We want to sell a gantry-type concrete printer to small builders who print garden houses, walls and precast parts on site. They can't pay for a robot cell, so aim for the middle of the market. Expect six machines a year. We're a steel fabricator with the usual cutting, folding, welding and machining, and suppliers for castings, coatings, plastics, electronics and motion parts.

It must print a volume of at least 3.8 x 3.0 m and 3.2 m high, on a pad of 8.5 x 6.5 m with 6.5 m of headroom. We can't drill the customer's slab, which may be 30 mm out of level. The site crane lifts 2 t, and nothing may be longer than 3 m on the truck. Supply is 400 V three-phase, 8 kW. The customer's mortar has grains up to 8 mm and comes through a 2-inch cam-lock hose at about 0.5 bar. Carry 90 kg of it (40 litres) on the machine, and lay at least 0.75 m³ an hour in straight-sided beads, 40 mm wide or more, in 20 mm layers. Each bead should land within 5 mm of where it belongs. Moves should reach 0.4 m/s in plan and 40 mm/s in height.

It lives outdoors in rain and cement dust, and everything that touches mortar is washed after each shift with hand tools. Nothing may come down if the power, a motor or a gearbox fails, and there must be an emergency stop at every corner. People stay behind a fence while it prints.

---

## What the pad, truck and mortar demand

The frame must stand by its own weight and travel in pieces under 3 m. Mass estimates for the moving stage:

- each side beam with its two lifting carriages: 810 kg
- bridge with trolleys: 610 kg
- head: 210 kg, plus 90 kg of mortar

The worst case for a lift is the head and bridge both run into one corner. That corner takes half a side beam (405 kg). The near beam gets half the bridge and 92% of the head, 579 kg, and 97% of that reaches the corner. The sum is about 966 kg, or 9.5 kN. This treats the trolleys as centred on the bridge, which is slightly pessimistic.

## Getting 3.2 m of height under 6.5 m

| Choice | Alternative | Why it loses |
|---|---|---|
| Whole stage climbs four columns | Fixed bridge with a rigid vertical ram | A raised ram stands 3.2 m above a nozzle already at 3.2 m: 6.4 m before the extruder is added |
| Four fixed feet | Portal running on floor rails | The track must be levelled along its whole length, not at four points |
| Rack on each column | Lifting screw | 3.2 m of stroke needs a screw longer than the truck allows; racks butt at a splice |
| Auger at the nozzle | Pump hose straight to the nozzle | Flow follows the pump strokes and the hose's stretch, and stops late |
| Slot nozzle that swivels | Round mouth | A round mouth is shortest at its edges, so the bead is thin there |

## One module length, 2.5 m, for everything

Printing length plus carriage and stops comes to 4.5 to 4.6 m on each axis. Two 2.5 m truss modules cover all three.

Columns are 300 x 500 mm and beams 350 x 500 mm, with 40 x 40 x 3 chords. For a 300 kg head at mid-span, the bridge chords (I = 4 x 426 x 230² = 9.0 x 10⁷ mm⁴) bend by FL³/48EI = 0.4 mm. Brace and splice flexibility come on top. Each splice has four M16 bolts, two dowels and 15 mm flanges that lead the bolt pull into the chords.

## Standing without anchors

A travel drive can push 3.3 kN at 5.4 m height. Shared by two columns, that is 8.9 kN m each. A 1,700 kg block (1.02 x 1.16 x 0.625 m at 2,300 kg/m³) with its 495 kg column resists 2,195 x 9.81 x 0.555 = 12.0 kN m.

A push along the bridge goes into the left beam, and nearly all of it into one column when the bridge is at the end. A normal stop brings 1.25 x 5.6 = 7.0 kN m, against 2,195 x 9.81 x 0.485 = 10.4 kN m less 0.4 for the stage's overhang. The drive's full 3.3 kN would bring 18 kN m, so the servo drive limits it to 1.5 kN.

Each base plate stands on four M20 studs. On a level slab it stands 55 mm above its block. That leaves 52 mm of stud above the nuts to raise it and 27 mm below them to lower it, and the 38 mm holes allow 9 mm of shift each way.

## Rollers that survive cement

Combined bearings, each a radial roller with a small axial roller in its face, run in rolled channels. They are sealed, and rubber wipers sweep ahead of all but the four in the side beams' top channels. There are 28.

On a lifting carriage the two tiers are 870 mm apart. The beam hangs 233 mm inboard of the rack and the bridge's load 430 mm, so each tier takes (4.0 x 233 + 5.5 x 430)/870 = 3.8 kN, shared by two bearings.

The 70.1 mm roller has 0.7 mm of play in its 70.8 mm channel. On the head, with rollers 470 mm apart and the nozzle 1,640 mm below them, that play could become 2.4 mm at the tip. Four cam followers on bolted arms therefore press on the rails from below.

The left trolley guides the bridge. The right one has smaller top rollers and floats about 4 mm each way, so the side beams need not be exactly parallel.

## Drives against their loads

| Axis | Needed | Available |
|---|---|---|
| Lift, each of 4 | 9.5 kN | 14 kN rated (560 N m / 40 mm), peak limited to the same, 50 mm/s |
| Travel, 2 together | 910 kg stopped from 0.5 m/s in 30 mm: 3.8 kN | 2.4 kN rated, 6.6 kN peak |
| Traverse | 300 kg, same stop: 1.25 kN | 1.2 kN rated, 3.3 kN peak, limited to 1.5 kN |
| Auger | to be tested | 80 N m rated, 160 peak, 120 rpm |
| Swivel | seal drag, to be tested | 15 N m rated, 40 peak, 60 rpm |

The lift reducer takes 15 kN overhung; the pinion brings 9.5/cos 20° = 10.1 kN standing. The motor's peak would bring far more, so the servo drive limits it to 14 kN, which brings 14.9 kN. That leaves almost nothing, so the reducer's maker must confirm the rating at the middle of the teeth, 54 mm out from the flange. Every lift, travel and traverse motor has a spring-applied brake. Each lift also has a centrifugal brake on the reducer's output shaft. It needs no current and holds 800 N m, or 20 kN at the pinion. A full catch then loads the reducer's bearings with 21 kN, above their rating. A toothed dog locks the carriage to the rack while a gearmotor is off.

## From hose to bead

The hopper has an open 76.1 mm overflow, wider than the 60.3 mm inlet, so pump pressure cannot build up. Below the overflow it holds about 44 litres.

The auger has a 70 mm pitch and runs in a 102 mm polyurethane liner. It moves 0.41 litre a turn when full. At 70% filling and 50 rpm that is 0.86 m³/h.

A fixed, hardened feed tube carries mortar past the swivel's belt and bearings. Two seals run on the tube with grease between them, and weep holes sit above them, below the bearings. The nozzle slot is 44 x 24 mm, three grains across its narrow side.

## Pieces and how six machines a year shape them

At this volume no piece earns a casting mould. Laser blanks, stock sections and turned parts carry the design.

| Family | Material | Process and what it asks |
|---|---|---|
| Chords, braces | S355, S235 tube | Sawn, welded, galvanised; braces need vents |
| Cross frames | S235, 4 and 6 mm | Laser, four folds; corners left open for chords |
| Splice flanges, lift cheeks | S355 | Laser |
| Carriage plates | S235, mostly 10 mm | Laser, tapped; pilot seats milled; powder coated |
| Covers, hoods, cabinet | S235, mostly 2 mm | Laser, folded, on foam gaskets |
| Pinions | 16MnCr5 | Turned, hobbed, case-hardened, bore ground |
| Hopper | 304 | Rolled shell, spun cone, laser-cut rings |
| Auger flights | 304, 5 mm | Laser sectors pressed in one pair of dies |
| Barrel, funnel, sleeve | 304 | Turned |
| Nozzle, feed tube | 316, hardened 420 | Turned; tube ground for its seals |
| Bearing housings | 6061-T6 | Turned |
| Belt guard | PA12 | Powder printed, no tool |

Bought parts: blocks, channels, racks, bearings, servo gearmotors, servo drives, buffers, switches, seals and cable chain.

## One cable to each corner

A 16 mm hybrid cable carries power, 24 V, the stop channels and the data bus. It climbs each column and hangs in a loop to the carriage. From the front carriages it goes through the side beams to the trolleys, and from the left trolley through the bridge to the head, in chains of 130 mm bend radius. It unplugs at each carriage. Servo drives sit beside their motors, with the head's three in one cabinet.

## Building it and washing it

1. Set blocks, level base plates, bolt on the lower column modules.
2. Fit the lower stops, lower the carriages into the channels and hold them by crane until the braked pinions are in mesh. Bolt on the upper column modules. Pin the racks; fit the upper stops and caps.
3. Splice the side beams and seat them.
4. Splice the bridge, run on the head, bolt on the trolleys and run the bridge into the beams. Fit the end stops, drives and hoods.
5. Fit auger, hopper, barrel and nozzle from below.

For washing, the barrel and hopper hang on keyholes: slacken the screws, turn, lower. The nozzle has four screws and two jacking threads.

## Check against the brief

The overspeed brakes' own pinions and bearings, racks worked out for their catch, any ballast added against wind and emergency stops, the brushes and wipers still missing against dust, the nozzle's touch switch, and the fence's buttons and gate switch are not yet in the model that follows; all of them hold up its release.

| Target | Verdict |
|---|---|
| Print 3.8 x 3.0 x 3.2 m | Met: 4.24 x 3.46 x 3.61 m between limit switches |
| Pad 8.5 x 6.5 m, headroom 6.5 m | Met in use: 7.38 x 5.50 m, 5.73 m high with the stage raised. A carriage lowered over a whole column would reach 6.7 m, plus the hook. The carriages therefore go on before the upper column modules, at 0.7 + 2.5 + 1.0 = 4.2 m; the modules then reach 0.7 + 2.5 + 2.5 = 5.7 m, and whether sling and hook fit in the last 0.8 m is to be checked |
| No drilling, slab 30 mm out | Ballast holds normal moves, wind and emergency stops still open. On a level slab the lower switches hold the tip 10 mm up. On one 30 mm out, the base plates go down from 55 to 35 mm above the blocks on the high side, and up to 65 mm on the low side. The switches then let the tip 10 mm below the slab's high side, which is 30 - 10 = 20 mm above its low side: just the first layer. Stops and cams 20 mm higher would miss it. The control keeps the tip off the high side, by the slab's heights measured at set-up |
| 2 t lift, 3 m length | Met: 1.7 t block, 2.5 m modules |
| 90 kg, 40 litres | Met: about 44 litres to the overflow |
| 0.75 m³/h | To be tested: 0.86 if the auger fills to 70% |
| Bead 40 mm or more, 20 mm layers | Slot 44 mm; bead shape to be tested |
| 8 mm grains, 2-inch hose | Hose met; grain flow to be tested |
| 0.4 m/s and 40 mm/s | Met by rating: 0.5 m/s and 50 mm/s |
| 5 mm placement | To be tested. The columns' free lean near the top, some 8 mm, exceeds it, so the control corrects the path for the lean, measured at set-up at several heights and head positions. A 1.25 kN stop along the bridge sways a single column by some 8 mm more (FL³/3EI over 4.9 m, chords only), so the control must ramp more gently while it prints; how gently is still to be worked out |
| 400 V, 8 kW | Open: motor ratings add up to 7.95 kW at the shafts, so with losses and the 24 V supply all nine at once would pass 8 kW. The control must cap their sum; input then to be measured |
| No fall | Missed: a full catch exceeds the reducer's overhung rating. Each overspeed brake needs its own pinion on the rack, in bearings for 21 kN; the catch is then to be tested |
| Stop at every corner | To be met with eight buttons. Each block has one, but the front two face inward and the fence stands before them all, so four more come with the machine for the outside of the fence's corners, in the same stop channels. Those four and the gate's switch are not in the model yet |
| Rain, dust, washing by hand | Open: bearings, drives and electrics are sealed, but dust reaches the racks and the side beams' top channels. Brushes ahead of the pinions and wipers in those channels must be added, then tested |
| Middle price | Not costed; parts and hours must be priced before release |

Weak spots, which I accept only where no change or sum is asked for:

- Near the top, a fully loaded column leans inward by some 8 mm (ML²/2EI, chords only). That is more than the right trolley's float, so the rollers then prop the columns against each other. What the trolleys' rollers carry then must be worked out before release.
- The overspeed brake works through the same pinion as the motor, so it does not cover a broken pinion or rack. Its own pinion will cover the first; the rack must be worked out for a 20 kN catch.
- The trolleys extend behind the bridge, which puts the printing area 275 mm off the columns' centre.
- On a slab 30 mm out, the lower stops would let the tip some 18 mm into its high side, buffers squeezed, so there only the control saves the nozzle. This stays open: a touch switch at the nozzle that halts the lifts must be added.
- Racks and rollers lie open and rely on the fence. Opening its gate therefore stops the drives, by a safety switch that comes with the fence's buttons and lies in the same stop channels. The side beams' top channels collect dust until they get their wipers.
- Wind on the free-standing frame still has to be calculated. Where wind or an emergency stop beats the blocks, ballast must be added, in lifts under 2 t.

design.py (build123d, millimetres) builds the pieces and their assembly, and ends with product, the parts list, where each made piece names the folder of its shop programs. Part 1 of 5:

FILE: design.py
"""Four-column concrete printing gantry. x runs along the bridge, y along the side beams, z up."""
import math
from collections import defaultdict

from build123d import *


# ---- Site and pose
COLUMN_X, COLUMN_Y = 3180, 2170
BEAM_Z, BRIDGE_Y, HEAD_X = 1895, -685, 1925
BRIDGE_Z = BEAM_Z + 55

# ---- Fasteners: class 8.8 or A2-70; all but those undone for washing have a locking patch to DIN 267-27 that is not drawn
CLEAR = {3: 3.2, 4: 4.5, 5: 5.5, 6: 6.6, 8: 9, 10: 11, 12: 13.5, 16: 17.5, 20: 24}
PITCH = {3: 0.5, 4: 0.7, 5: 0.8, 6: 1, 8: 1.25, 10: 1.5, 12: 1.75, 16: 2, 20: 2.5}
THREAD_L, LEAD_IN = {4: 10, 6: 14, 8: 20, 10: 20, 12: 24}, 0.8  # depth of blind threads; chamfer of bores and hubs
CAP_HEAD = {5: (8.5, 4), 6: (10, 5), 8: (13, 6), 10: (16, 8), 12: (18, 10)}  # ISO 4762: head, key
HEXAGON = {4: (9, 2.8, 3.5), 10: (16, 6.4, 8.4), 12: (18, 7.5, 10.8), 16: (24, 10, 14.8)}  # ISO 4017, 4032, DIN 929: flats, head, nut
FLANGE_NUT = (30, 20, 42.8, 3)  # DIN 6923 M20: flats, height, flange, its thickness
SUNK_HEAD = 2.24  # ISO 10642, in diameters
KEYHOLE = {6: (12, 12), 8: (15, 16)}  # eye, slot: hoods, hopper and barrel hang on their slackened screws

# ---- Foundation
BLOCK_W, BLOCK_L, BLOCK_H, BLOCK_CHAMFER = 1020, 1160, 625, 25
BASE_W, BASE_L, BASE_T, BASE_GAP = 460, 640, 25, 55  # the gap on a level slab; on the high side of one 30 out of level it is set to 35
STUDS = [(x, y) for x in (-200, 200) for y in (-275, 275)]
STUD_L, STUD_OUT = 400, 160
STUD_HOLE, STUD_WASHER = 38, (21, 60, 8)  # a base plate shifts 9 each way on its block
COLUMN_Z = BLOCK_H + BASE_GAP + BASE_T
FOOT_BOX, FOOT_BOX_AT, FOOT_BOX_SCREW = (140, 80, 100), (90, 390), 80
FOOT_EARTH_AT = (-20, 305)

# ---- Truss modules
MODULE, BAYS, DEPTH, COLUMN_W, BEAM_W = 2500, 5, 500, 300, 350
CHORD, CHORD_WALL, CHORD_R = 40, 3, 5
BRACE, BRACE_WALL, BRACE_R = 20, 2, 3
BRACE_ANGLE = {DEPTH: 42, BEAM_W: 55, COLUMN_W: 60}  # by the width of the face
VENT_D, VENT_END = 10, 45  # galvanising vents in the braces
FRAME_T, END_FRAME_T, FRAME_FLANGE = 4, 6, 45
BEND_R = {2: 2, 4: 4, 6: 8}  # inside radius by thickness
FRAME_PITCH = (MODULE - FRAME_FLANGE) / BAYS
FRAME_BORDER, FRAME_WAIST, FRAME_HUB, FRAME_ARM, WINDOW_R = 38, 110, 150, 95, 8
FLANGE_HOLE_Z, FLANGE_HOLE_OFF = 28, 80
SPLICE_IN, DOWEL_D, DOWEL_L, DOWEL_IN, DOWEL_Y = 60, 12, 20, 85, 150  # the dowels are spring pins
SPLICE_T, SPLICE_EDGE = 15, 15
CAP_W, CAP_L, CAP_T, CAP_WAIST, CAP_EAR = 350, 610, 8, 300, 130
MESH_W, MESH_H, MESH_PITCH, MESH_WIRE, MESH_U = 100, 30, 100, 5, -55
BEAM_IN = MODULE + 90  # x of a side beam's inner face

# ---- Guides: profile Standard 1 NbV and combined bearings 4.055
RAIL_W, RAIL_H, RAIL_GAP, RAIL_WEB = 103.2, 40, 70.8, 7.7
RAIL_LEAD_IN = 1.5
FISHPLATE, FISH_SCREW, FISH_AT, FISH_THREAD = (80, 16, 6), 25, 12, 12  # it holds two profiles flush at a splice
ROLLER_D, ROLLER_W, ROLLER_HUB, ROLLER_LONG, ROLLER_SHORT, ROLLER_THREAD = 70.1, 23, 60, 60, 44, 20
FLOAT_ROLLER_D = 62.5  # 4.054: the left trolley guides the bridge, the right one floats 4 each way
SHIM_T = 4  # chosen from 2 to 6 on fitting, to take up the weldments' scatter
ROLLER_BOLTS = [(21, 0), (0, 21), (-21, 0), (0, -21)]
ROLLER_END = 65  # from the end of a carriage
CHEEK_GAP, CHEEK_T = 72, 10  # truss face to cheek; leaves the axial roller 0.3 of play
COLUMN_RAIL_U = (COLUMN_W - RAIL_W) / 2
SIDE_RAIL_Z, TOP_RAIL_U = 100, -110
STOP_L, STOP_W, STOP_H, STOP_SCREW, STOP_PIN, STOP_PIN_HOLE = 60, 60, 58.5, 19, (10, 65), 10.2  # the pin takes the blow
STOP_NEAR, STOP_FAR = 75, 265  # rail end to stop face; the far one lets the nozzle down to the first layer on the low side of a slab 30 out of level
BUFFER_D, BUFFER_STUD, LIFT_BUFFER_H = 50, 22, 20  # the stage's weight squeezes the lifts' buffers by 3
AXIS_BUFFER_H = 50  # it takes 150 J in 35 of stroke, and a trolley brings 70 J at full speed
BUFFER_PLATE, BUFFER_AT, BUFFER_SCREW = (60, 58, 25), (0, 31), 18
WIPER_T, WIPER_LIP = 3, 0.2
SWITCH_LUG, SWITCH_AT = (28, 24, 6), (-15, 14, -125)  # behind the roller, the switch looks across the rail and passes its cam at 4.5
SWITCH_OUT, SWITCH_BACK = 18, 17
CAM, CAM_OFF = (80, 28, 10), 37.5  # on the rail's flange
LIFT_TRIP, AXIS_TRIP = 5, 32  # switch point to buffer; braking from full speed takes 3 and 30

# ---- Racks and pinions, 20 degrees
TEETH, BACKLASH, ROOT_FILLET, HUB_FILLET = 20, 0.25, 0.38, 1  # the root's radius in modules
RACK_L, RACK_HOLES = 792 * math.pi, [480 * k - 1200 for k in range(6)]
CARRIER_L, RACK_SLIDE = 2490, 2  # slots let a rack shift so far each way, to set the mesh screw by screw
RACK_PIN_L, RACK_PIN_AT = 50, 120  # a lift rack is drilled and pinned near the splice once its mesh is set
LIFT_GEAR = dict(module=4, width=40, back=35, hole=14, screw=10, carrier=(40, 12), bore=45, hub=66, length=80, shoulder=-6,
                 key=(14, 9, 70), key_depth=5.5, washer=(58, 10), pin=10, relief=0)
AXIS_GEAR = dict(module=3, width=30, back=26, hole=11, screw=8, carrier=(30, 10), bore=22, hub=45, length=45, shoulder=31,
                 key=(6, 6, 36), key_depth=3.5, washer=(32, 8), pin=None, relief=2)  # key to DIN 6885; the teeth end short, clear of the rack's carrier
LIFT_PINION_V, LIFT_PINION_Z = 50, 365
LIFT_RACK_V = LIFT_PINION_V + LIFT_GEAR["module"] * TEETH / 2
TRAVEL_PINION_Y, TRAVEL_PINION_Z = 640, 291
TRAVERSE_PINION_X, TRAVERSE_PINION_Z, TRAVERSE_RACK_Y = -142, BRIDGE_Z - 64, -76

# ---- Bought drives: flange, its thickness, pilot, screw, screw offset, motor frame, motor length
LIFT_DRIVE = dict(flange=230, t=15, pilot=110, screw=10, off=100, frame=100, motor=210)
AXIS_DRIVE = dict(flange=110, t=10, pilot=70, screw=8, off=45, frame=80, motor=145)
AUGER_DRIVE = dict(flange=160, t=12, pilot=80, screw=8, off=49, frame=80, motor=190)
SWIVEL_DRIVE = dict(flange=78, t=8, pilot=40, screw=5, off=33, frame=60, motor=132)
LIFT_CASE, LIFT_MOTOR_AT = (265, 180, 210), (150, 0, -95)
FALL_BRAKE = (220, 90)  # flyweights trip it at 1.4 times the lift's speed, with no current
AXIS_CASE, SWIVEL_CASE = (90, 95), (64, 50)
AUGER_CASE, AUGER_MOTOR_AT = (110, 130), (90, 0, -72)
AUGER_COVER = (70, 12, 2)  # diameter, height, wall

LIFT_RATING = dict(rated=14000, peak=14000, speed=50)  # each of four: 3.18 N m x 200 x 0.88 on a 40 mm pitch radius, limited to 560 N m
AXIS_RATING = dict(rated=1200, peak=3300, speed=500)  # each of three: 2.39 N m x 16 x 0.94 on a 30 mm pitch radius
TRAVERSE_RATING = {**AXIS_RATING, "peak": 1500}  # limited to 45 N m, so that its push can't tip a column
AUGER_RATING = dict(rated=80, peak=160, speed=720)  # the reducer's limit; 3,000 rpm / 25
SWIVEL_RATING = dict(rated=15, peak=40, speed=360)  # 0.64 N m x 10 x 3 x 0.8

# ---- Electrics
AMP_L, AMP_W, AMP_H, AMP_SCREW = 180, 60, 150, 98
AMP_PLUGS = dict(supply=-70, onward=-35, motor=0, encoder=35, io=70)
AMP_TERMINAL_Z, AMP_EARTH_X, EARTH_LUG = 60, 125, (12, 0, 20)
RESISTOR_H = 30
BOARD_L, BOARD_W, BOARD_T, STANDOFF_H, HEADER_H = 100, 70, 1.6, 10, 10
BOARD_HOLES = [(x, y) for x in (-44, 44) for y in (-29, 29)]
BOARD_PLUGS = dict(drive=(-18, 27), low=(-30, -27), high=(-10, -27), level=(10, -27), brake=(30, -27))
TRUNK_D, MOTOR_CABLE_D, SIGNAL_D, SENSOR_D = 16, 9, 6, 4
SOCKET, GLAND, SMALL_GLAND, GLAND_THREAD = 32, 25, 20, 8  # metric threads, pitch 1.5, and their length
SOCKET_NOSE, PLUG_D, PLUG_L, PLUG_THREAD = 30, 28, 60, (23, 10)  # M23 hybrid connectors
TRAY_W, TRAY_H, TRAY_T, TRAY_L, TRAY_PLAY = 50, 20, 3, 2480, 1  # the floating trolley passes the tray's edge
CHAIN_D, CHAIN_R, CHAIN_FIXED, LOOP_R = 26, 130, 190, 90
CLAMP_L, CLAMP_EAR, CLAMP_SCREWS = 40, (14, 3), [(-12, 20), (12, 20)]
ANCHOR_T, TOW_T, GROMMET_D, GROMMET_LIP, GROMMET_FIT = 6, 10, 40, 2, 0.4
ANCHOR_REACH, TOW_REACH = ANCHOR_T + CHAIN_D / 2, TOW_T + CHAIN_D / 2

# ---- Lifting carriage: u runs inward from the column's centre, v along y, heights from the carriage's lower edge
LIFT_H, LIFT_BOX_H, LIFT_EDGE_U = 1000, 500, 30
LIFT_Z = BEAM_Z - LIFT_BOX_H
LIFT_HALF = DEPTH / 2 + CHEEK_GAP
COVER_T, BACK_T, SEAT_T = 2, 10, 12
GASKET_T, GASKET_SQUEEZE, SEAL_W = 3, 1, 10  # closed-cell foam under every cover of a drive
GASKET_GAP = GASKET_T - GASKET_SQUEEZE
BEAM_U = COLUMN_X - BEAM_IN - BEAM_W / 2
BACK_U, FRONT_U = BEAM_U - BEAM_W / 2 - 2, BEAM_U + BEAM_W / 2 - COVER_T - GASKET_GAP
BACK_WINDOW, BACK_WINDOW_Z = 220, 700
CHEEK_HOLE, CHEEK_HOLE_AT = 10, (218, 12)
DOG_TEETH, DOG_W, DOG_T, DOG_SLIDE = 6, 40, 60, 12
DOG_AT, DOG_BOLTS = (LIFT_RACK_V - DOG_SLIDE, 890), [(-20, -20), (20, -20)]
LIFT_AMP_AT, LIFT_BOARD_AT, LIFT_SOCKET_AT, LIFT_SENSOR_AT = (-105, 170), (170, 150), (-15, 60), (-280, 45)
LIFT_RESISTOR_AT = (245, 370)  # it takes the 385 W that a lift drive gets back on the way down
LOOP_U, LOOP_V, LOOP_TOP = COLUMN_W / 2 + ANCHOR_REACH, LIFT_SOCKET_AT[0] - 2 * LOOP_R, COLUMN_Z + MODULE - 30
SEAT_SCREWS = [(BEAM_U + u, MODULE - COLUMN_Y - FLANGE_HOLE_Z - v) for u in (-FLANGE_HOLE_OFF, FLANGE_HOLE_OFF) for v in (0, FRAME_PITCH)]
DUCT_OFF = 105  # the trunk cable runs through the frames' side windows
SEAT_SOCKET_AT = (BEAM_U + DUCT_OFF, 130)
COVER_HALF, COVER_SCREWS_Z, COVER_SCREW_U = LIFT_HALF + CHEEK_T + 2, (60, 250, 440), 280
COVER_EDGE_V = (-110, 110)  # screws into the edges of seat and back

# ---- Trolley: u runs inward from the side beam's inner face, y from the bridge's centre, heights from the beam's underside
TROLLEY_Y0, TROLLEY_Y1, TROLLEY_H, TROLLEY_T = -340, 890, 554, 10
TROLLEY_U = BEAM_IN - MODULE
PAD_L, PAD_W, PAD_T = 145, 66, TROLLEY_U - TROLLEY_T - CHEEK_GAP  # it brings roller, buffer and switch up to the rail
TOP_T, TOP_EDGE_U, TOP_LIP = 6, -200, 50
TROLLEY_ROLLERS = (TROLLEY_Y0 + ROLLER_END, TROLLEY_Y1 - ROLLER_END)
HOOD_W, HOOD_D, HOOD_H, HOOD_FLANGE = 586, 400, 558, 25
HOOD_FRAME_T, HOOD_SILL, HOOD_LINTEL = 4, 18, 534
HOOD_BACK = GASKET_GAP + HOOD_FRAME_T
HOOD_Y = TROLLEY_Y1 - HOOD_FLANGE - HOOD_W / 2
HOOD_SCREWS = [(side * (HOOD_W / 2 + 15), z) for side in (-1, 1) for z in (40, 280, 520)]
ONWARD_SOCKET_AT, BRIDGE_PORT_AT = (380, 475), (0, 475)  # the trunk goes behind the plate into the bridge, so that the hood comes off freely
LUG_L, LUG_H, LUG_T, LUG_HOLE = 150, 60, 5, 16
TROLLEY_AMP_AT, TROLLEY_BOARD_AT, TROLLEY_SOCKET_Y, TROLLEY_SENSOR_AT = (470, 175), (750, 185), 660, (600, 50)
TRUNK_SWING = 22 - TROLLEY_U  # where the trunk turns between plate and beam
BEAM_CHAIN_U, TROLLEY_TOW_Y = TROLLEY_U - TROLLEY_T - TOW_REACH, 470

# ---- Head carriage: x and y from the auger's axis, heights from the floor, but on the cheeks from the carriage's lower edge
HEAD_L, HEAD_Z, HEAD_H = 600, BRIDGE_Z - 395, 580
HEAD_HALF = BEAM_W / 2 + CHEEK_GAP
HEAD_ROLLERS = [(side * (HEAD_L / 2 - ROLLER_END), BRIDGE_Z + SIDE_RAIL_Z - HEAD_Z) for side in (-1, 1)]
# Under each roller an arm is swung up until its cam follower presses on the rail, and then bolted fast: the head has no play to tilt in.
FOLLOWER_D, FOLLOWER_W, FOLLOWER_STUD = 32, 15, (12, 25)  # KR 32
FOLLOWER_SHANK, FOLLOWER_SEAT = 12, 12.5  # the stud's plain length, and its H7 seat ahead of the arm's thread
ARM_L, ARM_W, ARM_T, ARM_ENDS, ARM_LEAN = 105, 25, 35, (30, 11), 18
ARM_BOLTS = [(x, z - (RAIL_W + FOLLOWER_D) / 2 - ARM_L * math.cos(math.radians(ARM_LEAN))) for x, z in HEAD_ROLLERS]
WALL_T, WALL_H, FLOOR_T = 4, 345, 10
FLOOR_Z = HEAD_Z + 20
DRAIN_D, DRAIN_AT = 25, (270, 222)
DRIVE_PLATE_X, DRIVE_PLATE_T, CABLE_WINDOW, CABLE_WINDOW_Z = -85, 10, 50, FLOOR_Z + 120
HATCH_AT, HATCH_OPENING, HATCH_LAP = (-40, 228), (320, 330), 20
HATCH_SCREWS = [(i * (HATCH_OPENING[0] + HATCH_LAP) / 2, j * 130) for i in (-1, 1) for j in (-1, 1)]
POST_W, POST_H = 60, 280
CABINET, CABINET_D, CABINET_BACK_T, CABINET_Z = 400, 276, 6, 355
CABINET_SCREWS = [(x, z) for x in (-212, 212) for z in (-185, 185)]
CABINET_AMPS, CABINET_BOARD_AT = [(x, 60) for x in (-130, -50, 30)], (130, 60)
CABINET_PORT_AT, CABINET_PORT_D = (40, -110), 80
PORT_WAYS = {TRUNK_D: [(0, -22)], MOTOR_CABLE_D: [(x, -2) for x in (-26, -8, 10)], SIGNAL_D: [(x, 10) for x in (-26, -8, 10)],
             SENSOR_D: [(-6, 26), (6, 26), (26, -8)]}  # a way of its own for each cable
DOOR, DOOR_D, GASKET_W = 410, 22, 24
DOOR_FACE = CABINET_D + GASKET_GAP + COVER_T
DOOR_POST, DOOR_POST_L = 16, 40
DOOR_SCREWS = [(CABINET / 2 - COVER_T - DOOR_POST / 2, z) for z in (-130, 130)]
HINGE_Z, HINGE_SCREW, HINGE_SPAN = 120, CABINET_D - 30, 20
DOOR_STOP_D, DOOR_EARTH_AT = 12, (-150, -150)
LEVEL_AT, LEVEL_BACK, FLOOR_GLAND_AT, HEAD_SOCKET_AT = (0, -130), 45, (180, 180), (180, 125)
BRIDGE_CHAIN_U = CHEEK_GAP - TOW_REACH

# ---- Extruder
BEARING_FIT, CUP_FIT = 0.02, 0.06  # interference of the bearing seats, and of the taper cups in warm aluminium
RIM_D, RIM_T, RIM_PCD, RIM_ANGLES = 468, 8, 440, range(15, 360, 60)
RIM_RING, RIM_GROOVE = (405, 3), (4, 2.3)  # O-ring's bore and cord; its groove's width and depth
LID_T, LID_PLAY = 5, 0.3  # the lid sits on the spindle housing's spigot and centres the rim
HOPPER_D, HOPPER_T, HOPPER_H = 400, 2, 377
HOPPER_BORE = HOPPER_D - 2 * HOPPER_T
CONE_H, CONE_D, CONE_R = 160, 150, 8
HOPPER_Z = FLOOR_Z - RIM_T - HOPPER_H
FLANGE_D, FLANGE_T, FLANGE_PCD, FLANGE_ANGLES, CONE_RING_T = 180, 8, 158, range(45, 360, 90), 12
BARREL_SPIGOT, BARREL_SEAT, BARREL_GASKET = (113, 3.5), (113.2, 6), (103, 112, 3)
BARREL_D, BARREL_WALL, BARREL_L, LINER_BORE = 114.3, 3, 324, 102
BARREL_TOP = HOPPER_Z - CONE_H - CONE_RING_T
BARREL_Z = BARREL_TOP - BARREL_L
INLET_D, INLET_WALL, INLET_L, INLET_ANGLE, INLET_Z, INLET_IN = 60.3, 3, 140, 45, 215, 5
INLET_PAD_H, INLET_PAD_T, INLET_PAD_ARC = 150, 4, 36  # it spreads the hose's pull over the thin shell
OVERFLOW_D, OVERFLOW_L, OVERFLOW_Z, OVERFLOW_ANGLE, OVERFLOW_IN = 76.1, 115, 322, 60, 6
HOUSING_D, HOUSING_H, HOUSING_SPIGOT, PILOT_SEAT = 160, 105, 90, 5
HOUSING_Z = FLOOR_Z + FLOOR_T
TAPER_BEARING, TAPER_Z, LIP_SEAL_W = (35, 72, 18.25), (15, 65), 8  # 30207; heights above the floor plate
SPINDLE_D, SPINDLE_END_D, SPINDLE_STEPS = 45, 30, (-155, -35, 15, 82, 96, 185)
SPINDLE_KEY, SPINDLE_KEY_Z, SPINDLE_KEY_SEAT = (8, 7, 63), 148, 11  # DIN 6885
CROSS_PIN_Z, CROSS_HOLE = -95, 10.2
SHAFT_D, SHAFT_WALL, SHAFT_L, PLUG_T = 40, 6, 816, 4
SHAFT_SOCKET_L = 122  # bored 30 H8 for the spindle's stub: the tip can stray 0.5, and the flight has 1.8 to the liner
SHAFT_Z = HOUSING_Z + SPINDLE_STEPS[1] - SHAFT_L
FLIGHT_W, FLIGHT_T, FLIGHT_PITCH, FLIGHT_SECTIONS = 29, 5, 70, 11  # half a turn each
SCRAPER_W, SCRAPER_ROOT, SCRAPER_T, SCRAPER_GAP, SCRAPER_Z = 36, 50, 12, 12, (-70, 230)  # 120 MPa at the drive's peak

# ---- Nozzle swivel: heights from the underside of the motor plate
MOTOR_PLATE_T, MOTOR_PLATE_END = 8, 58
MOTOR_SLOT, MOTOR_SLIDE = 5.8, (-5, 1.5)  # in slots: inward to fit the belt, outward to tension it
SWIVEL_Z = BARREL_Z - MOTOR_PLATE_T
SWIVEL_D, SWIVEL_H, SWIVEL_PCD, SWIVEL_SCREW_ANGLES = 165, 131, 146, (25, 155, 235, 305)
SWIVEL_CHAMFER, SWIVEL_MOUTH = 8, 116
BELT_WINDOW = (110, 32)
BORE_CLIP, SHAFT_CLIP, CLIP_PLAY = (120.8, 127.6, 2.5), (87.6, 94.4, 2.5), 0.2  # bearing snap rings BR 125 and WR 90
INNER_SPACER, OUTER_SPACER = (90.2, 100), (115, 124.8)
SWIVEL_BEARING, SWIVEL_BEARING_Z = (90, 125, 18), (-119, -64)  # 61918
SPACER_H = SWIVEL_BEARING_Z[1] - SWIVEL_BEARING_Z[0] - SWIVEL_BEARING[2]
PULLEY_Z, PULLEY_TOP, PULLEY_W = SWIVEL_BEARING_Z[1] + SWIVEL_BEARING[2], -12, 18
PULLEY_RIM = (3.3, 1)  # flanges that keep the belt on
BELT_PITCH, BELT_W, BELT_TEETH, BELT_CENTRES = 5, 15, (72, 24), 155.3  # HTD 560-5M-15
OUTLET_H, OUTLET_FLANGE_T, OUTLET_PILOT, PASSAGE = 30, 10, (124.9, -4), 56
FEED_D, FEED_Z, FEED_FIT = 65, (-165, 12), 0.06  # the feed tube takes the mortar past belt and bearings
# Grease pumped in between the two seals lifts the lower lip and pushes the paste out; with the nozzle off, that lip lies open for washing.
SWIVEL_SEAL, SWIVEL_SEAL_Z, BACK_SEAL, BACK_SEAL_Z = (FEED_D, 85, 8), -160, (FEED_D, 80, 8), -148
GREASE_D, GREASE_Z, WEEP_D, WEEP_Z = 3, -150, 4, -137
SLEEVE_TOP, SLEEVE_END, SLEEVE_FLANGE, SLEEVE_FLANGE_H, SLEEVE_BORE = -5, -171, 140, 23, 68
SLEEVE_KEY, SLEEVE_KEY_Z, SLEEVE_KEY_SEAT = (6, 6, 22), -31, 41.5  # DIN 6885
O_RING, RING_GROOVE = (80, 3), (80.2, 1.5, 4)  # bore and cord; the groove's diameter, height and width
NOZZLE_FLANGE, NOZZLE_FLANGE_T, NOZZLE_PCD, NOZZLE_PILOT = 125, 10, 106, (SWIVEL_SEAL[1], 10.5)  # the pilot keeps the lower seal in its seat
NOZZLE_RECESS = (74, 4.5)  # diameter and floor: room for the seal's lip and the feed tube's end
NOZZLE_ANGLES, JACK_ANGLES = (45, 135, 225, 300), (0, 180)  # one screw is offset, so it fits one way; two of them jack it off
NOZZLE_ROOT, NOZZLE_TIP, NOZZLE_L = 85, 55, 105
NOZZLE_THROAT, NOZZLE_SLOT, NOZZLE_SLOT_L = [(48, -72), (22, -97)], (44, 24, 7), 34  # diameters at heights; for a bead of 44 x 20
GUARD_END, GUARD_WALL, GUARD_SCREWS = 32, 3, [(-46, 108), (46, 108)]

LIFT_STOPS = (COLUMN_Z + STOP_FAR, COLUMN_Z + 2 * MODULE - STOP_NEAR)
LIFT_RANGE = [LIFT_STOPS[0] + LIFT_BUFFER_H - LIFT_Z, LIFT_STOPS[1] - LIFT_BUFFER_H - LIFT_Z - LIFT_H]
TRAVEL_RANGE = [side * (MODULE - STOP_NEAR - AXIS_BUFFER_H) - BRIDGE_Y - end for side, end in ((-1, TROLLEY_Y0), (1, TROLLEY_Y1))]
TRAVERSE_RANGE = [side * (MODULE - AXIS_BUFFER_H - HEAD_L / 2) - HEAD_X for side in (-1, 1)]

UPRIGHT = (Align.CENTER, Align.CENTER, Align.MIN)
HANGING = (Align.CENTER, Align.CENTER, Align.MAX)


# ---- Hole patterns
def around(centre, points):
    return [(centre[0] + x, centre[1] + y) for x, y in points]


def corners(x, y):
    return [(i * x, j * y) for i in (-1, 1) for j in (-1, 1)]


def circle_of(pcd, angles=(45, 135, 225, 315)):
    return [(pcd / 2 * math.cos(math.radians(a)), pcd / 2 * math.sin(math.radians(a))) for a in angles]


def splice_holes(width):
    return corners(width / 2 - SPLICE_IN, DEPTH / 2 - SPLICE_IN)


def dowel_holes(width):
    return [(width / 2 - DOWEL_IN, y) for y in (-DOWEL_Y, DOWEL_Y)]


def roller_holes(centres):
    return [hole for centre in centres for hole in around(centre, ROLLER_BOLTS)]


def buffer_holes(ends, rail, upright=False):
    """The screws of the buffer plates at a carriage's two ends."""
    inset = WIPER_T + BUFFER_PLATE[2] / 2
    holes = [(along, rail + off) for along in (ends[0] + inset, ends[1] - inset) for off in (-BUFFER_SCREW, BUFFER_SCREW)]
    return [hole[::-1] for hole in holes] if upright else holes


def drive_holes(drive, centre=(0, 0)):
    return around(centre, corners(drive["off"], drive["off"]))


def amp_holes(centre, upright=False):
    return around(centre, [(0, off) if upright else (off, 0) for off in (-AMP_SCREW, AMP_SCREW)])


def drilled_depth(d, thread):
    return round(thread + 3 * PITCH[d] + 0.3 * d, 1)


LIFT_ROLLERS = [(COLUMN_RAIL_U, ROLLER_END), (COLUMN_RAIL_U, LIFT_H - ROLLER_END)]
LIFT_PINION_AT, TRAVEL_PINION_AT = (LIFT_PINION_V, LIFT_PINION_Z), (TRAVEL_PINION_Y, TRAVEL_PINION_Z)
BRIDGE_BOLTS = around((0, BRIDGE_Z - BEAM_Z + DEPTH / 2), splice_holes(BEAM_W))
BRIDGE_DOWELS = around((0, BRIDGE_Z - BEAM_Z + DEPTH / 2), dowel_holes(BEAM_W))
LIFT_SUNK = buffer_holes((0, LIFT_H), COLUMN_RAIL_U, True)
TROLLEY_SUNK = buffer_holes((TROLLEY_Y0, TROLLEY_Y1), SIDE_RAIL_Z)
HEAD_SUNK = buffer_holes((-HEAD_L / 2, HEAD_L / 2), HEAD_ROLLERS[0][1])
CHAIN_LOW = SIDE_RAIL_Z + RAIL_W / 2 + TRAY_T + ANCHOR_REACH  # the chain's two runs above the truss's underside
CHAIN_HIGH = CHAIN_LOW + 2 * CHAIN_R
RIM_SCREWS, FLANGE_SCREWS = circle_of(RIM_PCD, RIM_ANGLES), circle_of(FLANGE_PCD, FLANGE_ANGLES)
NOZZLE_SCREWS, NOZZLE_JACKS = circle_of(NOZZLE_PCD, NOZZLE_ANGLES), circle_of(NOZZLE_PCD, JACK_ANGLES)
SWIVEL_SCREWS = circle_of(SWIVEL_PCD, SWIVEL_SCREW_ANGLES)

# Tapped holes of each plate: (diameter, pitch, centres)
BASE_TAPS = [(16, 2, splice_holes(COLUMN_W))]
BUFFER_TAPS, SWITCH_TAPS, ANCHOR_TAPS = [(10, 1.5, [BUFFER_AT])], [(12, 1, [(0, 0)])], [(5, 0.8, CLAMP_SCREWS)]
ARM_TAPS = [(12, 1.75, [(0, 0)]), (FOLLOWER_STUD[0], 1.5, [(ARM_L, 0)])]
BACK_TAPS = [(10, 1.5, drive_holes(LIFT_DRIVE, LIFT_PINION_AT)), (5, 0.8, amp_holes(LIFT_AMP_AT) + amp_holes(LIFT_RESISTOR_AT, True)),
             (3, 0.5, around(LIFT_BOARD_AT, BOARD_HOLES)), (SOCKET, 1.5, [LIFT_SOCKET_AT]), (SMALL_GLAND, 1.5, [LIFT_SENSOR_AT])]
SEAT_TAPS = [(12, 1.75, SEAT_SCREWS), (SOCKET, 1.5, [SEAT_SOCKET_AT])]
TROLLEY_TAPS = [(8, 1.25, drive_holes(AXIS_DRIVE, TRAVEL_PINION_AT)), (6, 1, around((HOOD_Y, 0), HOOD_SCREWS)), (5, 0.8, amp_holes(TROLLEY_AMP_AT, True)),
                (3, 0.5, around(TROLLEY_BOARD_AT, BOARD_HOLES)), (SOCKET, 1.5, [(TROLLEY_SOCKET_Y, CHAIN_HIGH), ONWARD_SOCKET_AT]),
                (SMALL_GLAND, 1.5, [TROLLEY_SENSOR_AT])]
FRONT_CHEEK_TAPS = [(8, 1.25, around((0, CABINET_Z), CABINET_SCREWS))]
REAR_CHEEK_TAPS = [(4, 0.7, around(HATCH_AT, HATCH_SCREWS)), (SOCKET, 1.5, [HEAD_SOCKET_AT])]
FLOOR_TAPS = [(8, 1.25, RIM_SCREWS), (18, 1, [LEVEL_AT]), (GLAND, 1.5, [FLOOR_GLAND_AT])]
DRIVE_PLATE_TAPS = [(8, 1.25, drive_holes(AXIS_DRIVE))]
CABINET_TAPS = [(5, 0.8, [hole for centre in CABINET_AMPS for hole in amp_holes(centre, True)]), (3, 0.5, around(CABINET_BOARD_AT, BOARD_HOLES))]
CONE_RING_TAPS = [(6, 1, FLANGE_SCREWS)]
MOTOR_PLATE_TAPS = [(5, 0.8, GUARD_SCREWS)]


# ---- Sketches that several pieces share
def hole_sketch(rows):
    with BuildSketch(mode=Mode.PRIVATE) as sketch:
        for d, _, centres in rows:
            with Locations(*centres):
                Circle(d / 2)
    return sketch.sketch


def folded_sketch(outside, t):
    """The section of a sheet folded at right angles. outside: the corners of one face; the metal lies to its left."""
    points = [Vector(*p) for p in outside]
    lefts = [Vector(0, 0, 1).cross((b - a).normalized()) for a, b in zip(points, points[1:])]
    shifts = [lefts[0], *(a + b for a, b in zip(lefts, lefts[1:])), lefts[-1]]
    inside = [p + shift * t for p, shift in zip(points, shifts)]
    with BuildSketch(mode=Mode.PRIVATE) as sketch:
        Polygon(*points, *inside[::-1], align=None)
        for k in range(1, len(points) - 1):
            convex, hollow = (points[k], inside[k]) if lefts[k - 1].cross(lefts[k]).Z > 0 else (inside[k], points[k])
            fillet(sketch.vertices().sort_by_distance(hollow)[0], BEND_R[t])
            fillet(sketch.vertices().sort_by_distance(convex)[0], BEND_R[t] + t)
    return sketch.sketch


def bayonet_sketch(d, pcd, angles):
    """Keyholes on a circle. The auger's drag turns the flange against their closed ends."""
    eye, slot = KEYHOLE[d]
    twist = math.degrees(2 * slot / pcd)
    with BuildLine(mode=Mode.PRIVATE) as arcs:
        for angle in angles:
            CenterArc((0, 0), pcd / 2, angle, twist)
    with BuildSketch(mode=Mode.PRIVATE) as sketch:
        for arc in arcs.edges():
            SlotArc(arc, CLEAR[d])
        with Locations(*circle_of(pcd, [angle + twist for angle in angles])):
            Circle(eye / 2)
    return sketch.sketch


def rack_sketch(m, length, back, short=0):
    """Whole teeth toward +y, centred on the pitch line along x; each end is so much short of half a gap."""
    pitch, root, flank = math.pi * m, -1.25 * m, math.tan(math.radians(20))
    tooth = [(side * (pitch / 4 - y * flank), y) for side, y in ((-1, root), (-1, m), (1, m), (1, root))]
    count, end = round(length / pitch), length / 2 - short
    teeth = [((k + 0.5 - count / 2) * pitch + x, y) for k in range(count) for x, y in tooth]
    with BuildSketch(mode=Mode.PRIVATE) as sketch:
        Polygon((-end, root), (-end, -back), (end, -back), (end, root), *teeth[::-1], align=None)
    return sketch.sketch


def sunk_hole(d, depth):
    """The room of a countersunk screw that enters toward -z."""
    bore, head = CLEAR[d] / 2, SUNK_HEAD * d / 2
    with BuildPart(mode=Mode.PRIVATE) as room:
        with BuildSketch(Plane.XZ):
            Polygon((0, 0), (0, -depth), (bore, -depth), (bore, bore - head), (head, 0), align=None)
        revolve(axis=Axis.Z)
    return room.part


def blind_thread(d):
    """The room of a blind tapped hole that enters toward -z: the thread, and the core drill's run beyond it."""
    core, depth = (d - PITCH[d]) / 2, drilled_depth(d, THREAD_L[d])
    with BuildPart(mode=Mode.PRIVATE) as room:
        with BuildSketch(Plane.XZ):
            Polygon((0, 0), (0, -depth), (core, 0.6 * core - depth), (core, -THREAD_L[d]), (d / 2, -THREAD_L[d]), (d / 2, 0), align=None)
        revolve(axis=Axis.Z)
    return room.part


def make_ring(bore, outer, height):
    with BuildPart() as ring:
        with BuildSketch():
            Circle(outer / 2)
            Circle(bore / 2, mode=Mode.SUBTRACT)
        extrude(amount=height)
    return ring.part


# ---- Foundation
def make_block():
    with BuildPart() as block:
        Box(BLOCK_W, BLOCK_L, BLOCK_H, align=UPRIGHT)
        chamfer(block.edges().group_by(Axis.Z)[0], BLOCK_CHAMFER)
        with Locations(*[(x, y, BLOCK_H) for x, y in STUDS]):
            Hole(10, STUD_L - STUD_OUT + 10)
        with Locations(*[(FOOT_BOX_AT[0] + x, FOOT_BOX_AT[1], BLOCK_H) for x in (-FOOT_BOX_SCREW, FOOT_BOX_SCREW)]):
            Hole(3, 20)
    return block.part


def make_base_plate():
    with BuildPart() as plate:
        with BuildSketch():
            RectangleRounded(BASE_W, BASE_L, 10)
            with Locations(*STUDS):
                Circle(STUD_HOLE / 2, mode=Mode.SUBTRACT)
            with Locations(*dowel_holes(COLUMN_W)):
                Circle(DOWEL_D / 2, mode=Mode.SUBTRACT)
            add(hole_sketch(BASE_TAPS), mode=Mode.SUBTRACT)
        extrude(amount=BASE_T / 2, both=True)
    return plate.part


def make_stud_washer():
    return make_ring(*STUD_WASHER)


# ---- Truss modules
def make_chord():
    with BuildPart() as chord:
        with BuildSketch():
            RectangleRounded(CHORD, CHORD, CHORD_R)
            RectangleRounded(CHORD - 2 * CHORD_WALL, CHORD - 2 * CHORD_WALL, CHORD_R - CHORD_WALL, mode=Mode.SUBTRACT)
        extrude(amount=MODULE)
    return chord.part


def brace_length(face):
    return (face - 2 * CHORD) / math.cos(math.radians(BRACE_ANGLE[face]))


def brace_vents(face):
    return [(side * (brace_length(face) / 2 - VENT_END), 0, -BRACE / 2) for side in (-1, 1)]


def make_brace(face):
    """The diagonal of a truss face of that width, mitred against both chords."""
    with BuildPart() as brace:
        with BuildSketch(Plane.YZ):
            RectangleRounded(BRACE, BRACE, BRACE_R)
            RectangleRounded(BRACE - 2 * BRACE_WALL, BRACE - 2 * BRACE_WALL, BRACE_R - BRACE_WALL, mode=Mode.SUBTRACT)
        extrude(amount=brace_length(face), both=True)
        Box(face - 2 * CHORD, 2 * FRAME_PITCH, 2 * BRACE, rotation=(0, 0, -BRACE_ANGLE[face]), mode=Mode.INTERSECT)
        with Locations(*brace_vents(face)):
            Cylinder(VENT_D / 2, 3 * BRACE_WALL, mode=Mode.SUBTRACT)
    return brace.part


def frame_windows(width, t):
    x, y = width / 2, DEPTH / 2
    with BuildSketch(mode=Mode.PRIVATE) as windows:
        with PolarLocations(0, 2):
            Polygon((FRAME_WAIST / 2, 0), (x - FRAME_BORDER, FRAME_ARM - y), (x - FRAME_BORDER, y - FRAME_ARM), align=None)
            Polygon((0, FRAME_HUB / 2), (x - FRAME_ARM, y - FRAME_BORDER), (FRAME_ARM - x, y - FRAME_BORDER), align=None)
        fillet(windows.vertices(), WINDOW_R)
        if t == END_FRAME_T:
            with Locations(*splice_holes(width)):
                Circle(CLEAR[16] / 2)
            with Locations(*dowel_holes(width)):
                Circle(DOWEL_D / 2)
    return windows.sketch


def make_frame(width, t):
    """A cross frame: an X-shaped web with four flanges that span between the chords. The thick ones end a module."""
    x, y = width / 2, DEPTH / 2
    with BuildPart() as frame:
        for plane, half, length in ((Plane.XZ, x, y), (Plane.YZ, y, x)):
            with BuildSketch(plane):
                add(folded_sketch([(-half, FRAME_FLANGE), (-half, 0), (half, 0), (half, FRAME_FLANGE)], t))
            extrude(amount=length - CHORD, both=True)
        extrude(frame_windows(width, t), amount=t, dir=(0, 0, 1), mode=Mode.SUBTRACT)
        with BuildSketch(Plane.XZ if width == BEAM_W else Plane.YZ):
            with Locations((-FLANGE_HOLE_OFF, FLANGE_HOLE_Z), (FLANGE_HOLE_OFF, FLANGE_HOLE_Z)):
                Circle(CLEAR[12] / 2)
        extrude(amount=DEPTH, both=True, mode=Mode.SUBTRACT)
    return frame.part


def make_splice_flange(width):
    """It lies in an end frame and leads the bolts' pull into the chords."""
    with BuildPart() as flange:
        with BuildSketch() as outline:
            Rectangle(width - 2 * SPLICE_EDGE, DEPTH - 2 * SPLICE_EDGE)
            with GridLocations(width, DEPTH, 2, 2):
                Rectangle(2 * CHORD + 0.4, 2 * CHORD + 0.4, mode=Mode.SUBTRACT)
            fillet(outline.vertices(), 4)
            add(frame_windows(width, SPLICE_T), mode=Mode.SUBTRACT)
            add(hole_sketch([(CLEAR[16], None, splice_holes(width)), (CLEAR[12], None, dowel_holes(width))]), mode=Mode.SUBTRACT)
        extrude(amount=SPLICE_T / 2, both=True)
    return flange.part


def make_cap():
    with BuildPart() as cap:
        with BuildSketch() as outline:
            Rectangle(CAP_WAIST, CAP_L)
            with GridLocations(0, CAP_L - CAP_EAR, 1, 2):
                Rectangle(CAP_W, CAP_EAR)
            Rectangle(CAP_WAIST - 2 * CHORD, CAP_L - 2 * CAP_EAR - 2 * CHORD, mode=Mode.SUBTRACT)
            fillet(outline.vertices(), WINDOW_R)
            with Locations(*splice_holes(COLUMN_W)):
                Circle(CLEAR[16] / 2, mode=Mode.SUBTRACT)
        extrude(amount=CAP_T / 2, both=True)
    return cap.part


RAIL_PINS = [end * (MODULE / 2 - face + STOP_L / 2) for end, face in ((1, STOP_NEAR), (-1, STOP_FAR))]
RAIL_TAPS = [pin + x for pin in RAIL_PINS for x in (-STOP_SCREW, STOP_SCREW)]
FISH_TAPS = corners(MODULE / 2 - FISH_SCREW, RAIL_W / 2)


def make_rail():
    with BuildPart() as rail:
        Box(MODULE, RAIL_W, RAIL_H, align=UPRIGHT)
        chamfer(rail.edges().filter_by(Axis.X).group_by(Axis.Z)[-1], 3)
        with Locations((0, 0, RAIL_WEB)):
            Box(MODULE, RAIL_GAP, RAIL_H, align=UPRIGHT, mode=Mode.SUBTRACT)
        mouths = rail.edges().filter_by(Axis.X, reverse=True).filter_by(lambda e: abs(e.center().Y) < RAIL_GAP / 2 + 1 and e.center().Z > 1)
        chamfer(mouths, RAIL_LEAD_IN)
        with Locations(*[(x, 0) for x in RAIL_TAPS]):
            Hole(4)
        with Locations(*[(x, 0) for x in RAIL_PINS]):
            Hole(STOP_PIN_HOLE / 2)
        with Locations(*[Plane((x, y, FISH_AT), z_dir=(0, y, 0)) for x, y in FISH_TAPS]):
            Hole(4, FISH_THREAD)
    return rail.part


def make_fishplate():
    length, width, t = FISHPLATE
    with BuildPart() as plate:
        with BuildSketch():
            RectangleRounded(length, width, 3)
            with GridLocations(2 * FISH_SCREW, 0, 2, 1):
                Circle(CLEAR[8] / 2, mode=Mode.SUBTRACT)
        extrude(amount=t)
    return plate.part


def make_stop_block():
    with BuildPart() as stop:
        Box(STOP_L, STOP_W, STOP_H, align=UPRIGHT)
        Hole(STOP_PIN[0] / 2)
        with Locations((-STOP_SCREW, 0, STOP_H), (STOP_SCREW, 0, STOP_H)):
            add(sunk_hole(8, STOP_H), mode=Mode.SUBTRACT)
    return stop.part


def carrier_holes(gear):
    """Measured from the splice, where two racks butt with their pitch unbroken."""
    return [(RACK_L / 2 + x, gear["hole"] - gear["carrier"][0] / 2) for x in RACK_HOLES]


def carrier_pin(gear):
    return RACK_PIN_AT, gear["hole"] - gear["carrier"][0] / 2


def make_carrier(gear):
    with BuildPart() as carrier:
        Box(CARRIER_L, *gear["carrier"], align=(Align.MIN, Align.CENTER, Align.CENTER))
        with Locations(*carrier_holes(gear)):
            Hole(gear["screw"] / 2)
        if gear["pin"]:
            with Locations(carrier_pin(gear)):
                Hole(gear["pin"] / 2)
    return carrier.part


def make_rack(gear):
    """The pitch line lies on x, the teeth point to +y, and the side on z = 0 is screwed down."""
    row, screw = gear["hole"] - gear["back"], gear["screw"]
    with BuildPart() as rack:
        with BuildSketch():
            add(rack_sketch(gear["module"], RACK_L, gear["back"], 0.2))
        extrude(amount=gear["width"])
        for width, depth in ((CLEAR[screw], gear["width"]), (CAP_HEAD[screw][0] + 1, screw + 1)):
            with BuildSketch(Plane.XY.offset(gear["width"])):
                with Locations(*[(x, row) for x in RACK_HOLES]):
                    SlotCenterToCenter(2 * RACK_SLIDE, width, rotation=90)
            extrude(amount=-depth, mode=Mode.SUBTRACT)
        if gear["pin"]:
            with Locations((0, row)), GridLocations(RACK_L - 2 * RACK_PIN_AT, 0, 2, 1):
                Hole(gear["pin"] / 2)
    return rack.part


def make_mesh_tray():  # its round wire is drawn square
    with BuildPart() as tray:
        with BuildSketch(Plane.YZ):
            with Locations(*[(y, MESH_WIRE / 2) for y in (-MESH_W / 4, MESH_W / 4)], *[(y, MESH_H - MESH_WIRE / 2) for y in (-MESH_W / 2, MESH_W / 2)]):
                Rectangle(MESH_WIRE, MESH_WIRE)
        extrude(amount=MODULE / 2 - 5, both=True)
        with GridLocations(MESH_PITCH, 0, MODULE // MESH_PITCH, 1):
            Box(MESH_WIRE, MESH_W, MESH_WIRE, align=UPRIGHT)
        with GridLocations(MESH_PITCH, MESH_W, MODULE // MESH_PITCH, 2):
            Box(MESH_WIRE, MESH_WIRE, MESH_H, align=UPRIGHT)
    return tray.part


def make_chain_tray():
    """A channel that guides the chain's lower run on both sides."""
    with BuildPart() as tray:
        with BuildSketch():
            Rectangle(TRAY_W, TRAY_H, align=(Align.CENTER, Align.MIN))
            with Locations((0, TRAY_T)):
                Rectangle(TRAY_W - 2 * TRAY_T, TRAY_H, align=(Align.CENTER, Align.MIN), mode=Mode.SUBTRACT)
        extrude(amount=TRAY_L / 2, both=True)
    return tray.part


def make_anchor(t):
    """A tapped pad under a cable clamp or a chain's end bracket."""
    with BuildPart() as anchor:
        with BuildSketch():
            with Locations((0, CLAMP_EAR[0] / 2)):
                RectangleRounded(CLAMP_L, CHAIN_D + CLAMP_EAR[0], 3)
            add(hole_sketch(ANCHOR_TAPS), mode=Mode.SUBTRACT)
        extrude(amount=t / 2, both=True)
    return anchor.part


def make_clamp():  # its lid snaps open to take the cable with its plugs on; drawn shut as one solid
    """It grips the trunk, which runs along x."""
    with BuildPart() as clamp:
        Box(CLAMP_L, CHAIN_D, CHAIN_D, align=UPRIGHT)
        fillet(clamp.edges().filter_by(Axis.X).group_by(Axis.Z)[-1], 3)
        with Locations((0, (CHAIN_D + CLAMP_EAR[0]) / 2)):
            Box(CLAMP_L, *CLAMP_EAR, align=UPRIGHT)
        with Locations(*CLAMP_SCREWS):
            Hole(CLEAR[5] / 2)
        with Locations(Plane((0, 0, CHAIN_D / 2), z_dir=(1, 0, 0))):
            Hole(TRUNK_D / 2)
    return clamp.part


# ---- Running gear
def make_roller(height, d=ROLLER_D):  # the rollers turn on a pivot that the supplier welds into the hub; one solid here
    """A combined bearing: hub, radial roller, and the axial roller in its face. It runs along x."""
    with BuildPart() as roller:
        with Locations((0, 0, height - 2.5)):
            Cylinder(d / 2, ROLLER_W, align=HANGING)
        chamfer(roller.edges().filter_by(GeomType.CIRCLE), 2)
        Cylinder(ROLLER_HUB / 2, height - ROLLER_W, align=UPRIGHT)
        with Locations((0, 0, height - 11)):
            Cylinder(11, 16, rotation=(90, 0, 0))
        with Locations(*ROLLER_BOLTS):
            Cylinder(5, ROLLER_THREAD, align=UPRIGHT, mode=Mode.SUBTRACT)
    return roller.part


def make_shim():
    with BuildPart() as shim:
        with BuildSketch():
            Circle(ROLLER_HUB / 2)
            with Locations(*ROLLER_BOLTS):
                Circle(CLEAR[10] / 2, mode=Mode.SUBTRACT)
        extrude(amount=SHIM_T)
    return shim.part


def make_counter_arm():
    with BuildPart() as arm:
        with BuildSketch():
            with Locations((-ARM_ENDS[0], 0)):
                Rectangle(ARM_L + sum(ARM_ENDS), ARM_W, align=(Align.MIN, Align.CENTER))
            add(hole_sketch(ARM_TAPS), mode=Mode.SUBTRACT)
        extrude(amount=ARM_T / 2, both=True)
    return arm.part


def make_follower():  # its ring turns on needles; one solid here
    with BuildPart() as follower:
        with Locations((0, 0, FOLLOWER_W / 2)):
            Cylinder(FOLLOWER_D / 2, FOLLOWER_W - 1)
        chamfer(follower.edges().filter_by(GeomType.CIRCLE), 0.6)
        Cylinder(11.5, FOLLOWER_W, align=UPRIGHT)
        Cylinder(FOLLOWER_STUD[0] / 2, FOLLOWER_STUD[1], align=HANGING)
        with BuildSketch(Plane.XY.offset(FOLLOWER_W)):
            RegularPolygon(3, 6, major_radius=False)
        extrude(amount=-5, mode=Mode.SUBTRACT)
    return follower.part


def make_switch_cam():
    with BuildPart() as cam:
        with BuildSketch():
            RectangleRounded(*CAM[:2], 3, align=Align.MIN)
        extrude(amount=CAM[2] / 2, both=True)
    return cam.part


def make_switch_lug():
    with BuildPart() as lug:
        with BuildSketch():
            RectangleRounded(*SWITCH_LUG[:2], 2)
            add(hole_sketch(SWITCH_TAPS), mode=Mode.SUBTRACT)
        extrude(amount=SWITCH_LUG[2] / 2, both=True)
    return lug.part


def make_buffer_plate():
    """It reaches into the guide profile and carries wiper and buffer. With its two screws out, the roller behind it slides out along the rail."""
    with BuildPart() as plate:
        Box(*BUFFER_PLATE, align=(Align.CENTER, Align.MIN, Align.CENTER))
        with Locations(BUFFER_AT):
            Hole(5)
        with Locations(*[Plane((x, 0, 0), z_dir=(0, -1, 0)) for x in (-BUFFER_SCREW, BUFFER_SCREW)]):
            add(blind_thread(10), mode=Mode.SUBTRACT)
    return plate.part


def make_wiper():
    """It sweeps the profile's flanges and web ahead of the roller."""
    with BuildPart() as wiper:
        with BuildSketch():
            RectangleRounded(RAIL_GAP + 2 * WIPER_LIP, CHEEK_GAP - RAIL_WEB + WIPER_LIP, 2, align=(Align.CENTER, Align.MIN))
            with Locations(BUFFER_AT):
                Circle(CLEAR[10] / 2, mode=Mode.SUBTRACT)
        extrude(amount=WIPER_T / 2, both=True)
    return wiper.part


def make_buffer(height):
    with BuildPart() as buffer:
        Cylinder(BUFFER_D / 2, height, align=UPRIGHT)
        chamfer(buffer.edges().sort_by(Axis.Z)[-1], 3)
        Cylinder(5, BUFFER_STUD, align=HANGING)
    return buffer.part


def make_sensor(d, out, back, nut_z):
    """A threaded barrel sensor with its lock nut; it looks along +z."""
    with BuildPart() as sensor:
        with Locations((0, 0, -back)):
            Cylinder(d / 2, out + back, align=UPRIGHT)
        with BuildSketch(Plane.XY.offset(nut_z)):
            RegularPolygon(d / 2 + 2.5, 6, major_radius=False)
        extrude(amount=-4)
    return sensor.part


def keyway_top(gear):
    return gear["bore"] / 2 + gear["key"][1] - gear["key_depth"] + 0.3

def make_pinion(gear):
    m = gear["module"]
    pitch_r = m * TEETH / 2
    base, root, tip = pitch_r * math.cos(math.radians(20)), pitch_r - 1.25 * m, pitch_r + m

    def flank(r, side):
        involute = [math.tan(a) - a for a in (math.radians(20), math.acos(min(base / r, 1)))]
        angle = (math.pi * m / 2 - BACKLASH) / (2 * pitch_r) + involute[0] - involute[1]
        return r * math.cos(angle), side * r * math.sin(angle)

    with BuildSketch() as tooth:
        with BuildLine():
            for side in (-1, 1):
                Spline(*[flank(base + (tip - base) * (k / 5) ** 1.5, side) for k in range(6)])
            Polyline(flank(base, -1), *[(root - 1, flank(base, side)[1]) for side in (-1, 1)], flank(base, 1))
            ThreePointArc(flank(tip, -1), (tip, 0), flank(tip, 1))
        make_face()
    with BuildPart() as pinion:
        with BuildSketch(Plane.XY.offset(gear["length"] - gear["width"])) as wheel:
            Circle(root)
            with PolarLocations(0, TEETH):
                add(tooth.sketch)
            fillet(wheel.vertices().filter_by(lambda v: abs(math.hypot(v.X, v.Y) - root) < 0.01), ROOT_FILLET * m)
        extrude(amount=gear["width"] - gear["relief"])
        Cylinder(gear["hub"] / 2, gear["length"], align=UPRIGHT)
        fillet(pinion.edges().filter_by(lambda e: e.is_closed).sort_by(Axis.Z)[1:3], HUB_FILLET)
        Hole(gear["bore"] / 2)
        chamfer(pinion.edges().group_by(Axis.Z)[0], LEAD_IN)
        Box(keyway_top(gear), gear["key"][0], gear["length"], align=(Align.MIN, Align.CENTER, Align.MIN), mode=Mode.SUBTRACT)
    return pinion.part


def make_end_washer(gear):
    d, t = gear["washer"]
    with BuildPart() as washer:
        Cylinder(d / 2, t)
        with Locations((0, 0, t / 2)):
            add(sunk_hole(gear["screw"], t), mode=Mode.SUBTRACT)
    return washer.part


def make_key(width, height, length):
    """DIN 6885 A; its length lies along z and its seat on x = 0."""
    with BuildPart() as key:
        with BuildSketch(Plane.YZ):
            SlotOverall(length, width, rotation=90)
        extrude(amount=height)
    return key.part


# ---- Servo gearmotors: each stands on z = 0 and drives toward +z
def servo_plugs(drive):
    """The mouths of the power and the encoder socket."""
    return [(drive["frame"] / 2 + 16, 0, z - drive["motor"]) for z in (75, 48)]


def make_servo(drive):
    """The housing of stator and brake, if it has one, and the encoder cap, with two keyed sockets."""
    frame, length = drive["frame"], drive["motor"]
    with BuildPart() as servo:
        with BuildSketch() as section:
            Rectangle(frame, frame)
            chamfer(section.vertices(), frame / 8)
        extrude(amount=36 - length)
        Cylinder(frame / 2 - 4, length, align=HANGING)
        chamfer(servo.edges().sort_by(Axis.Z)[0], 4)
        with BuildSketch(Plane.YZ):
            with Locations(*[(0, z) for _, _, z in servo_plugs(drive)]):
                Circle(10)
        extrude(amount=servo_plugs(drive)[0][0])
        Cylinder(frame / 10, length - 15, align=HANGING, mode=Mode.SUBTRACT)
        with Locations((0, 0, -14.5)):
            Cylinder(frame / 4 + 0.5, length / 2 + 1, align=HANGING, mode=Mode.SUBTRACT)
    return servo.part


def make_rotor(drive, reach):
    """The rotor with its shaft, which reaches that far into the reducer."""
    with BuildPart() as rotor:
        with Locations((0, 0, reach)):
            Cylinder(drive["frame"] / 10 - 0.03, reach + drive["motor"] - 15.1, align=HANGING)
        with Locations((0, 0, -15)):
            Cylinder(drive["frame"] / 4, drive["motor"] / 2, align=HANGING)
    return rotor.part


def make_output(gear, tail, wheel_d, wheel_z, planetary=None):
    """A reducer's output shaft with its last wheel or planet carrier, its key seat and its tapped end."""
    end = gear["shoulder"] + gear["length"] - 1
    with BuildPart() as shaft:
        with Locations((0, 0, gear["shoulder"])):
            Cylinder(gear["bore"] / 2 - 0.01, gear["length"] - 1, align=UPRIGHT)
            chamfer(shaft.edges().sort_by(Axis.Z)[-1], 1)
            Cylinder(gear["bore"] / 2 + 4.97, gear["shoulder"] + tail, align=HANGING)
        with Locations((0, 0, wheel_z)):
            Cylinder(wheel_d / 2, 30)
            if planetary:
                Cylinder(planetary["frame"] / 10 + 0.2, 15, align=HANGING, mode=Mode.SUBTRACT)  # room for the sun wheel
        with BuildSketch(Plane.YZ.offset(gear["bore"] / 2 - gear["key_depth"])):
            with Locations((0, gear["shoulder"] + gear["length"] / 2)):
                SlotOverall(gear["key"][2], gear["key"][0], rotation=90)
        extrude(amount=gear["key_depth"], mode=Mode.SUBTRACT)
        with Locations((0, 0, end)):
            Hole(gear["screw"] / 2, 22)
    return shaft.part


def make_lift_reducer():
    length, width, height = LIFT_CASE
    with BuildPart() as case:
        with BuildSketch():
            with Locations((LIFT_MOTOR_AT[0] - length / 2, 0)):
                RectangleRounded(length, width, 30)
        extrude(amount=-height)
        with BuildSketch():
            RectangleRounded(LIFT_DRIVE["flange"], LIFT_DRIVE["flange"], 15)
            with Locations(*drive_holes(LIFT_DRIVE)):
                Circle(CLEAR[LIFT_DRIVE["screw"]] / 2, mode=Mode.SUBTRACT)
        extrude(amount=-LIFT_DRIVE["t"])
        Cylinder(LIFT_DRIVE["pilot"] / 2 - 0.03, 6, align=UPRIGHT)
        chamfer(case.edges().sort_by(Axis.Z)[-1], 1)
        Hole(LIFT_GEAR["bore"] / 2 + 5)
        Hole(LIFT_GEAR["hub"] / 2 + 2, 2 - LIFT_GEAR["shoulder"])
        with Locations((0, 0, LIFT_MOTOR_AT[2])):
            Cylinder(70.5, 30.2, mode=Mode.SUBTRACT)
            Cylinder(LIFT_DRIVE["frame"] / 10, length, rotation=(0, 90, 0), align=UPRIGHT, mode=Mode.SUBTRACT)
    return case.part


def make_fall_brake():
    with BuildPart() as brake:
        Cylinder(FALL_BRAKE[0] / 2, FALL_BRAKE[1], align=HANGING)
        chamfer(brake.edges().sort_by(Axis.Z)[0], 6)
        Cylinder(LIFT_GEAR["bore"] / 2 + 5, FALL_BRAKE[1] - 10, align=HANGING, mode=Mode.SUBTRACT)
    return brake.part


def make_planetary(drive, case_size, nose, shaft_d, tapped_flange=False):
    d, length = case_size
    with BuildPart() as case:
        Cylinder(d / 2, length, align=HANGING)
        with BuildSketch():
            RectangleRounded(drive["flange"], drive["flange"], 6)
            with Locations(*drive_holes(drive)):
                Circle((drive["screw"] if tapped_flange else CLEAR[drive["screw"]]) / 2, mode=Mode.SUBTRACT)
        extrude(amount=-drive["t"])
        Cylinder(drive["pilot"] / 2 - 0.03, nose, align=UPRIGHT)
        chamfer(case.edges().sort_by(Axis.Z)[-1], 1)
        Hole(drive["frame"] / 10)
        with Locations((0, 0, -25)):
            Cylinder(d / 2 - 9.5, 30.2, mode=Mode.SUBTRACT)
            Cylinder(shaft_d / 2, length, align=UPRIGHT, mode=Mode.SUBTRACT)
    return case.part


def make_swivel_output():
    with BuildPart() as shaft:
        with Locations((0, 0, -25)):
            Cylinder(SWIVEL_CASE[0] / 2 - 10, 30)
            Cylinder(SWIVEL_DRIVE["frame"] / 10 + 0.2, 15, align=HANGING, mode=Mode.SUBTRACT)  # room for the sun wheel
            Cylinder(6.98, 25 + MOTOR_PLATE_T - PULLEY_TOP + PULLEY_W, align=UPRIGHT)
        with Locations((6, 0, MOTOR_PLATE_T - PULLEY_TOP)):
            Box(2, 10, PULLEY_W, align=(Align.MIN, Align.CENTER, Align.MIN), mode=Mode.SUBTRACT)  # flat for the set screw
    return shaft.part


def make_auger_reducer():
    d, height = AUGER_CASE
    with BuildPart() as case:
        Cylinder(d / 2, height, align=HANGING)
        with BuildSketch():
            Circle(AUGER_DRIVE["flange"] / 2)
            with Locations(*drive_holes(AUGER_DRIVE)):
                Circle(CLEAR[AUGER_DRIVE["screw"]] / 2, mode=Mode.SUBTRACT)
        extrude(amount=-AUGER_DRIVE["t"])
        Cylinder(AUGER_DRIVE["pilot"] / 2 - 0.03, 4, align=UPRIGHT)
        with Locations(AUGER_MOTOR_AT):
            Box(AUGER_MOTOR_AT[0], AUGER_DRIVE["frame"], AUGER_DRIVE["frame"], align=(Align.MAX, Align.CENTER, Align.CENTER))
        Hole(25)
        with Locations((0, 0, AUGER_MOTOR_AT[2])):
            Cylinder(45.5, 30.2, mode=Mode.SUBTRACT)
            Cylinder(AUGER_DRIVE["frame"] / 10, d, rotation=(0, 90, 0), align=UPRIGHT, mode=Mode.SUBTRACT)
    return case.part
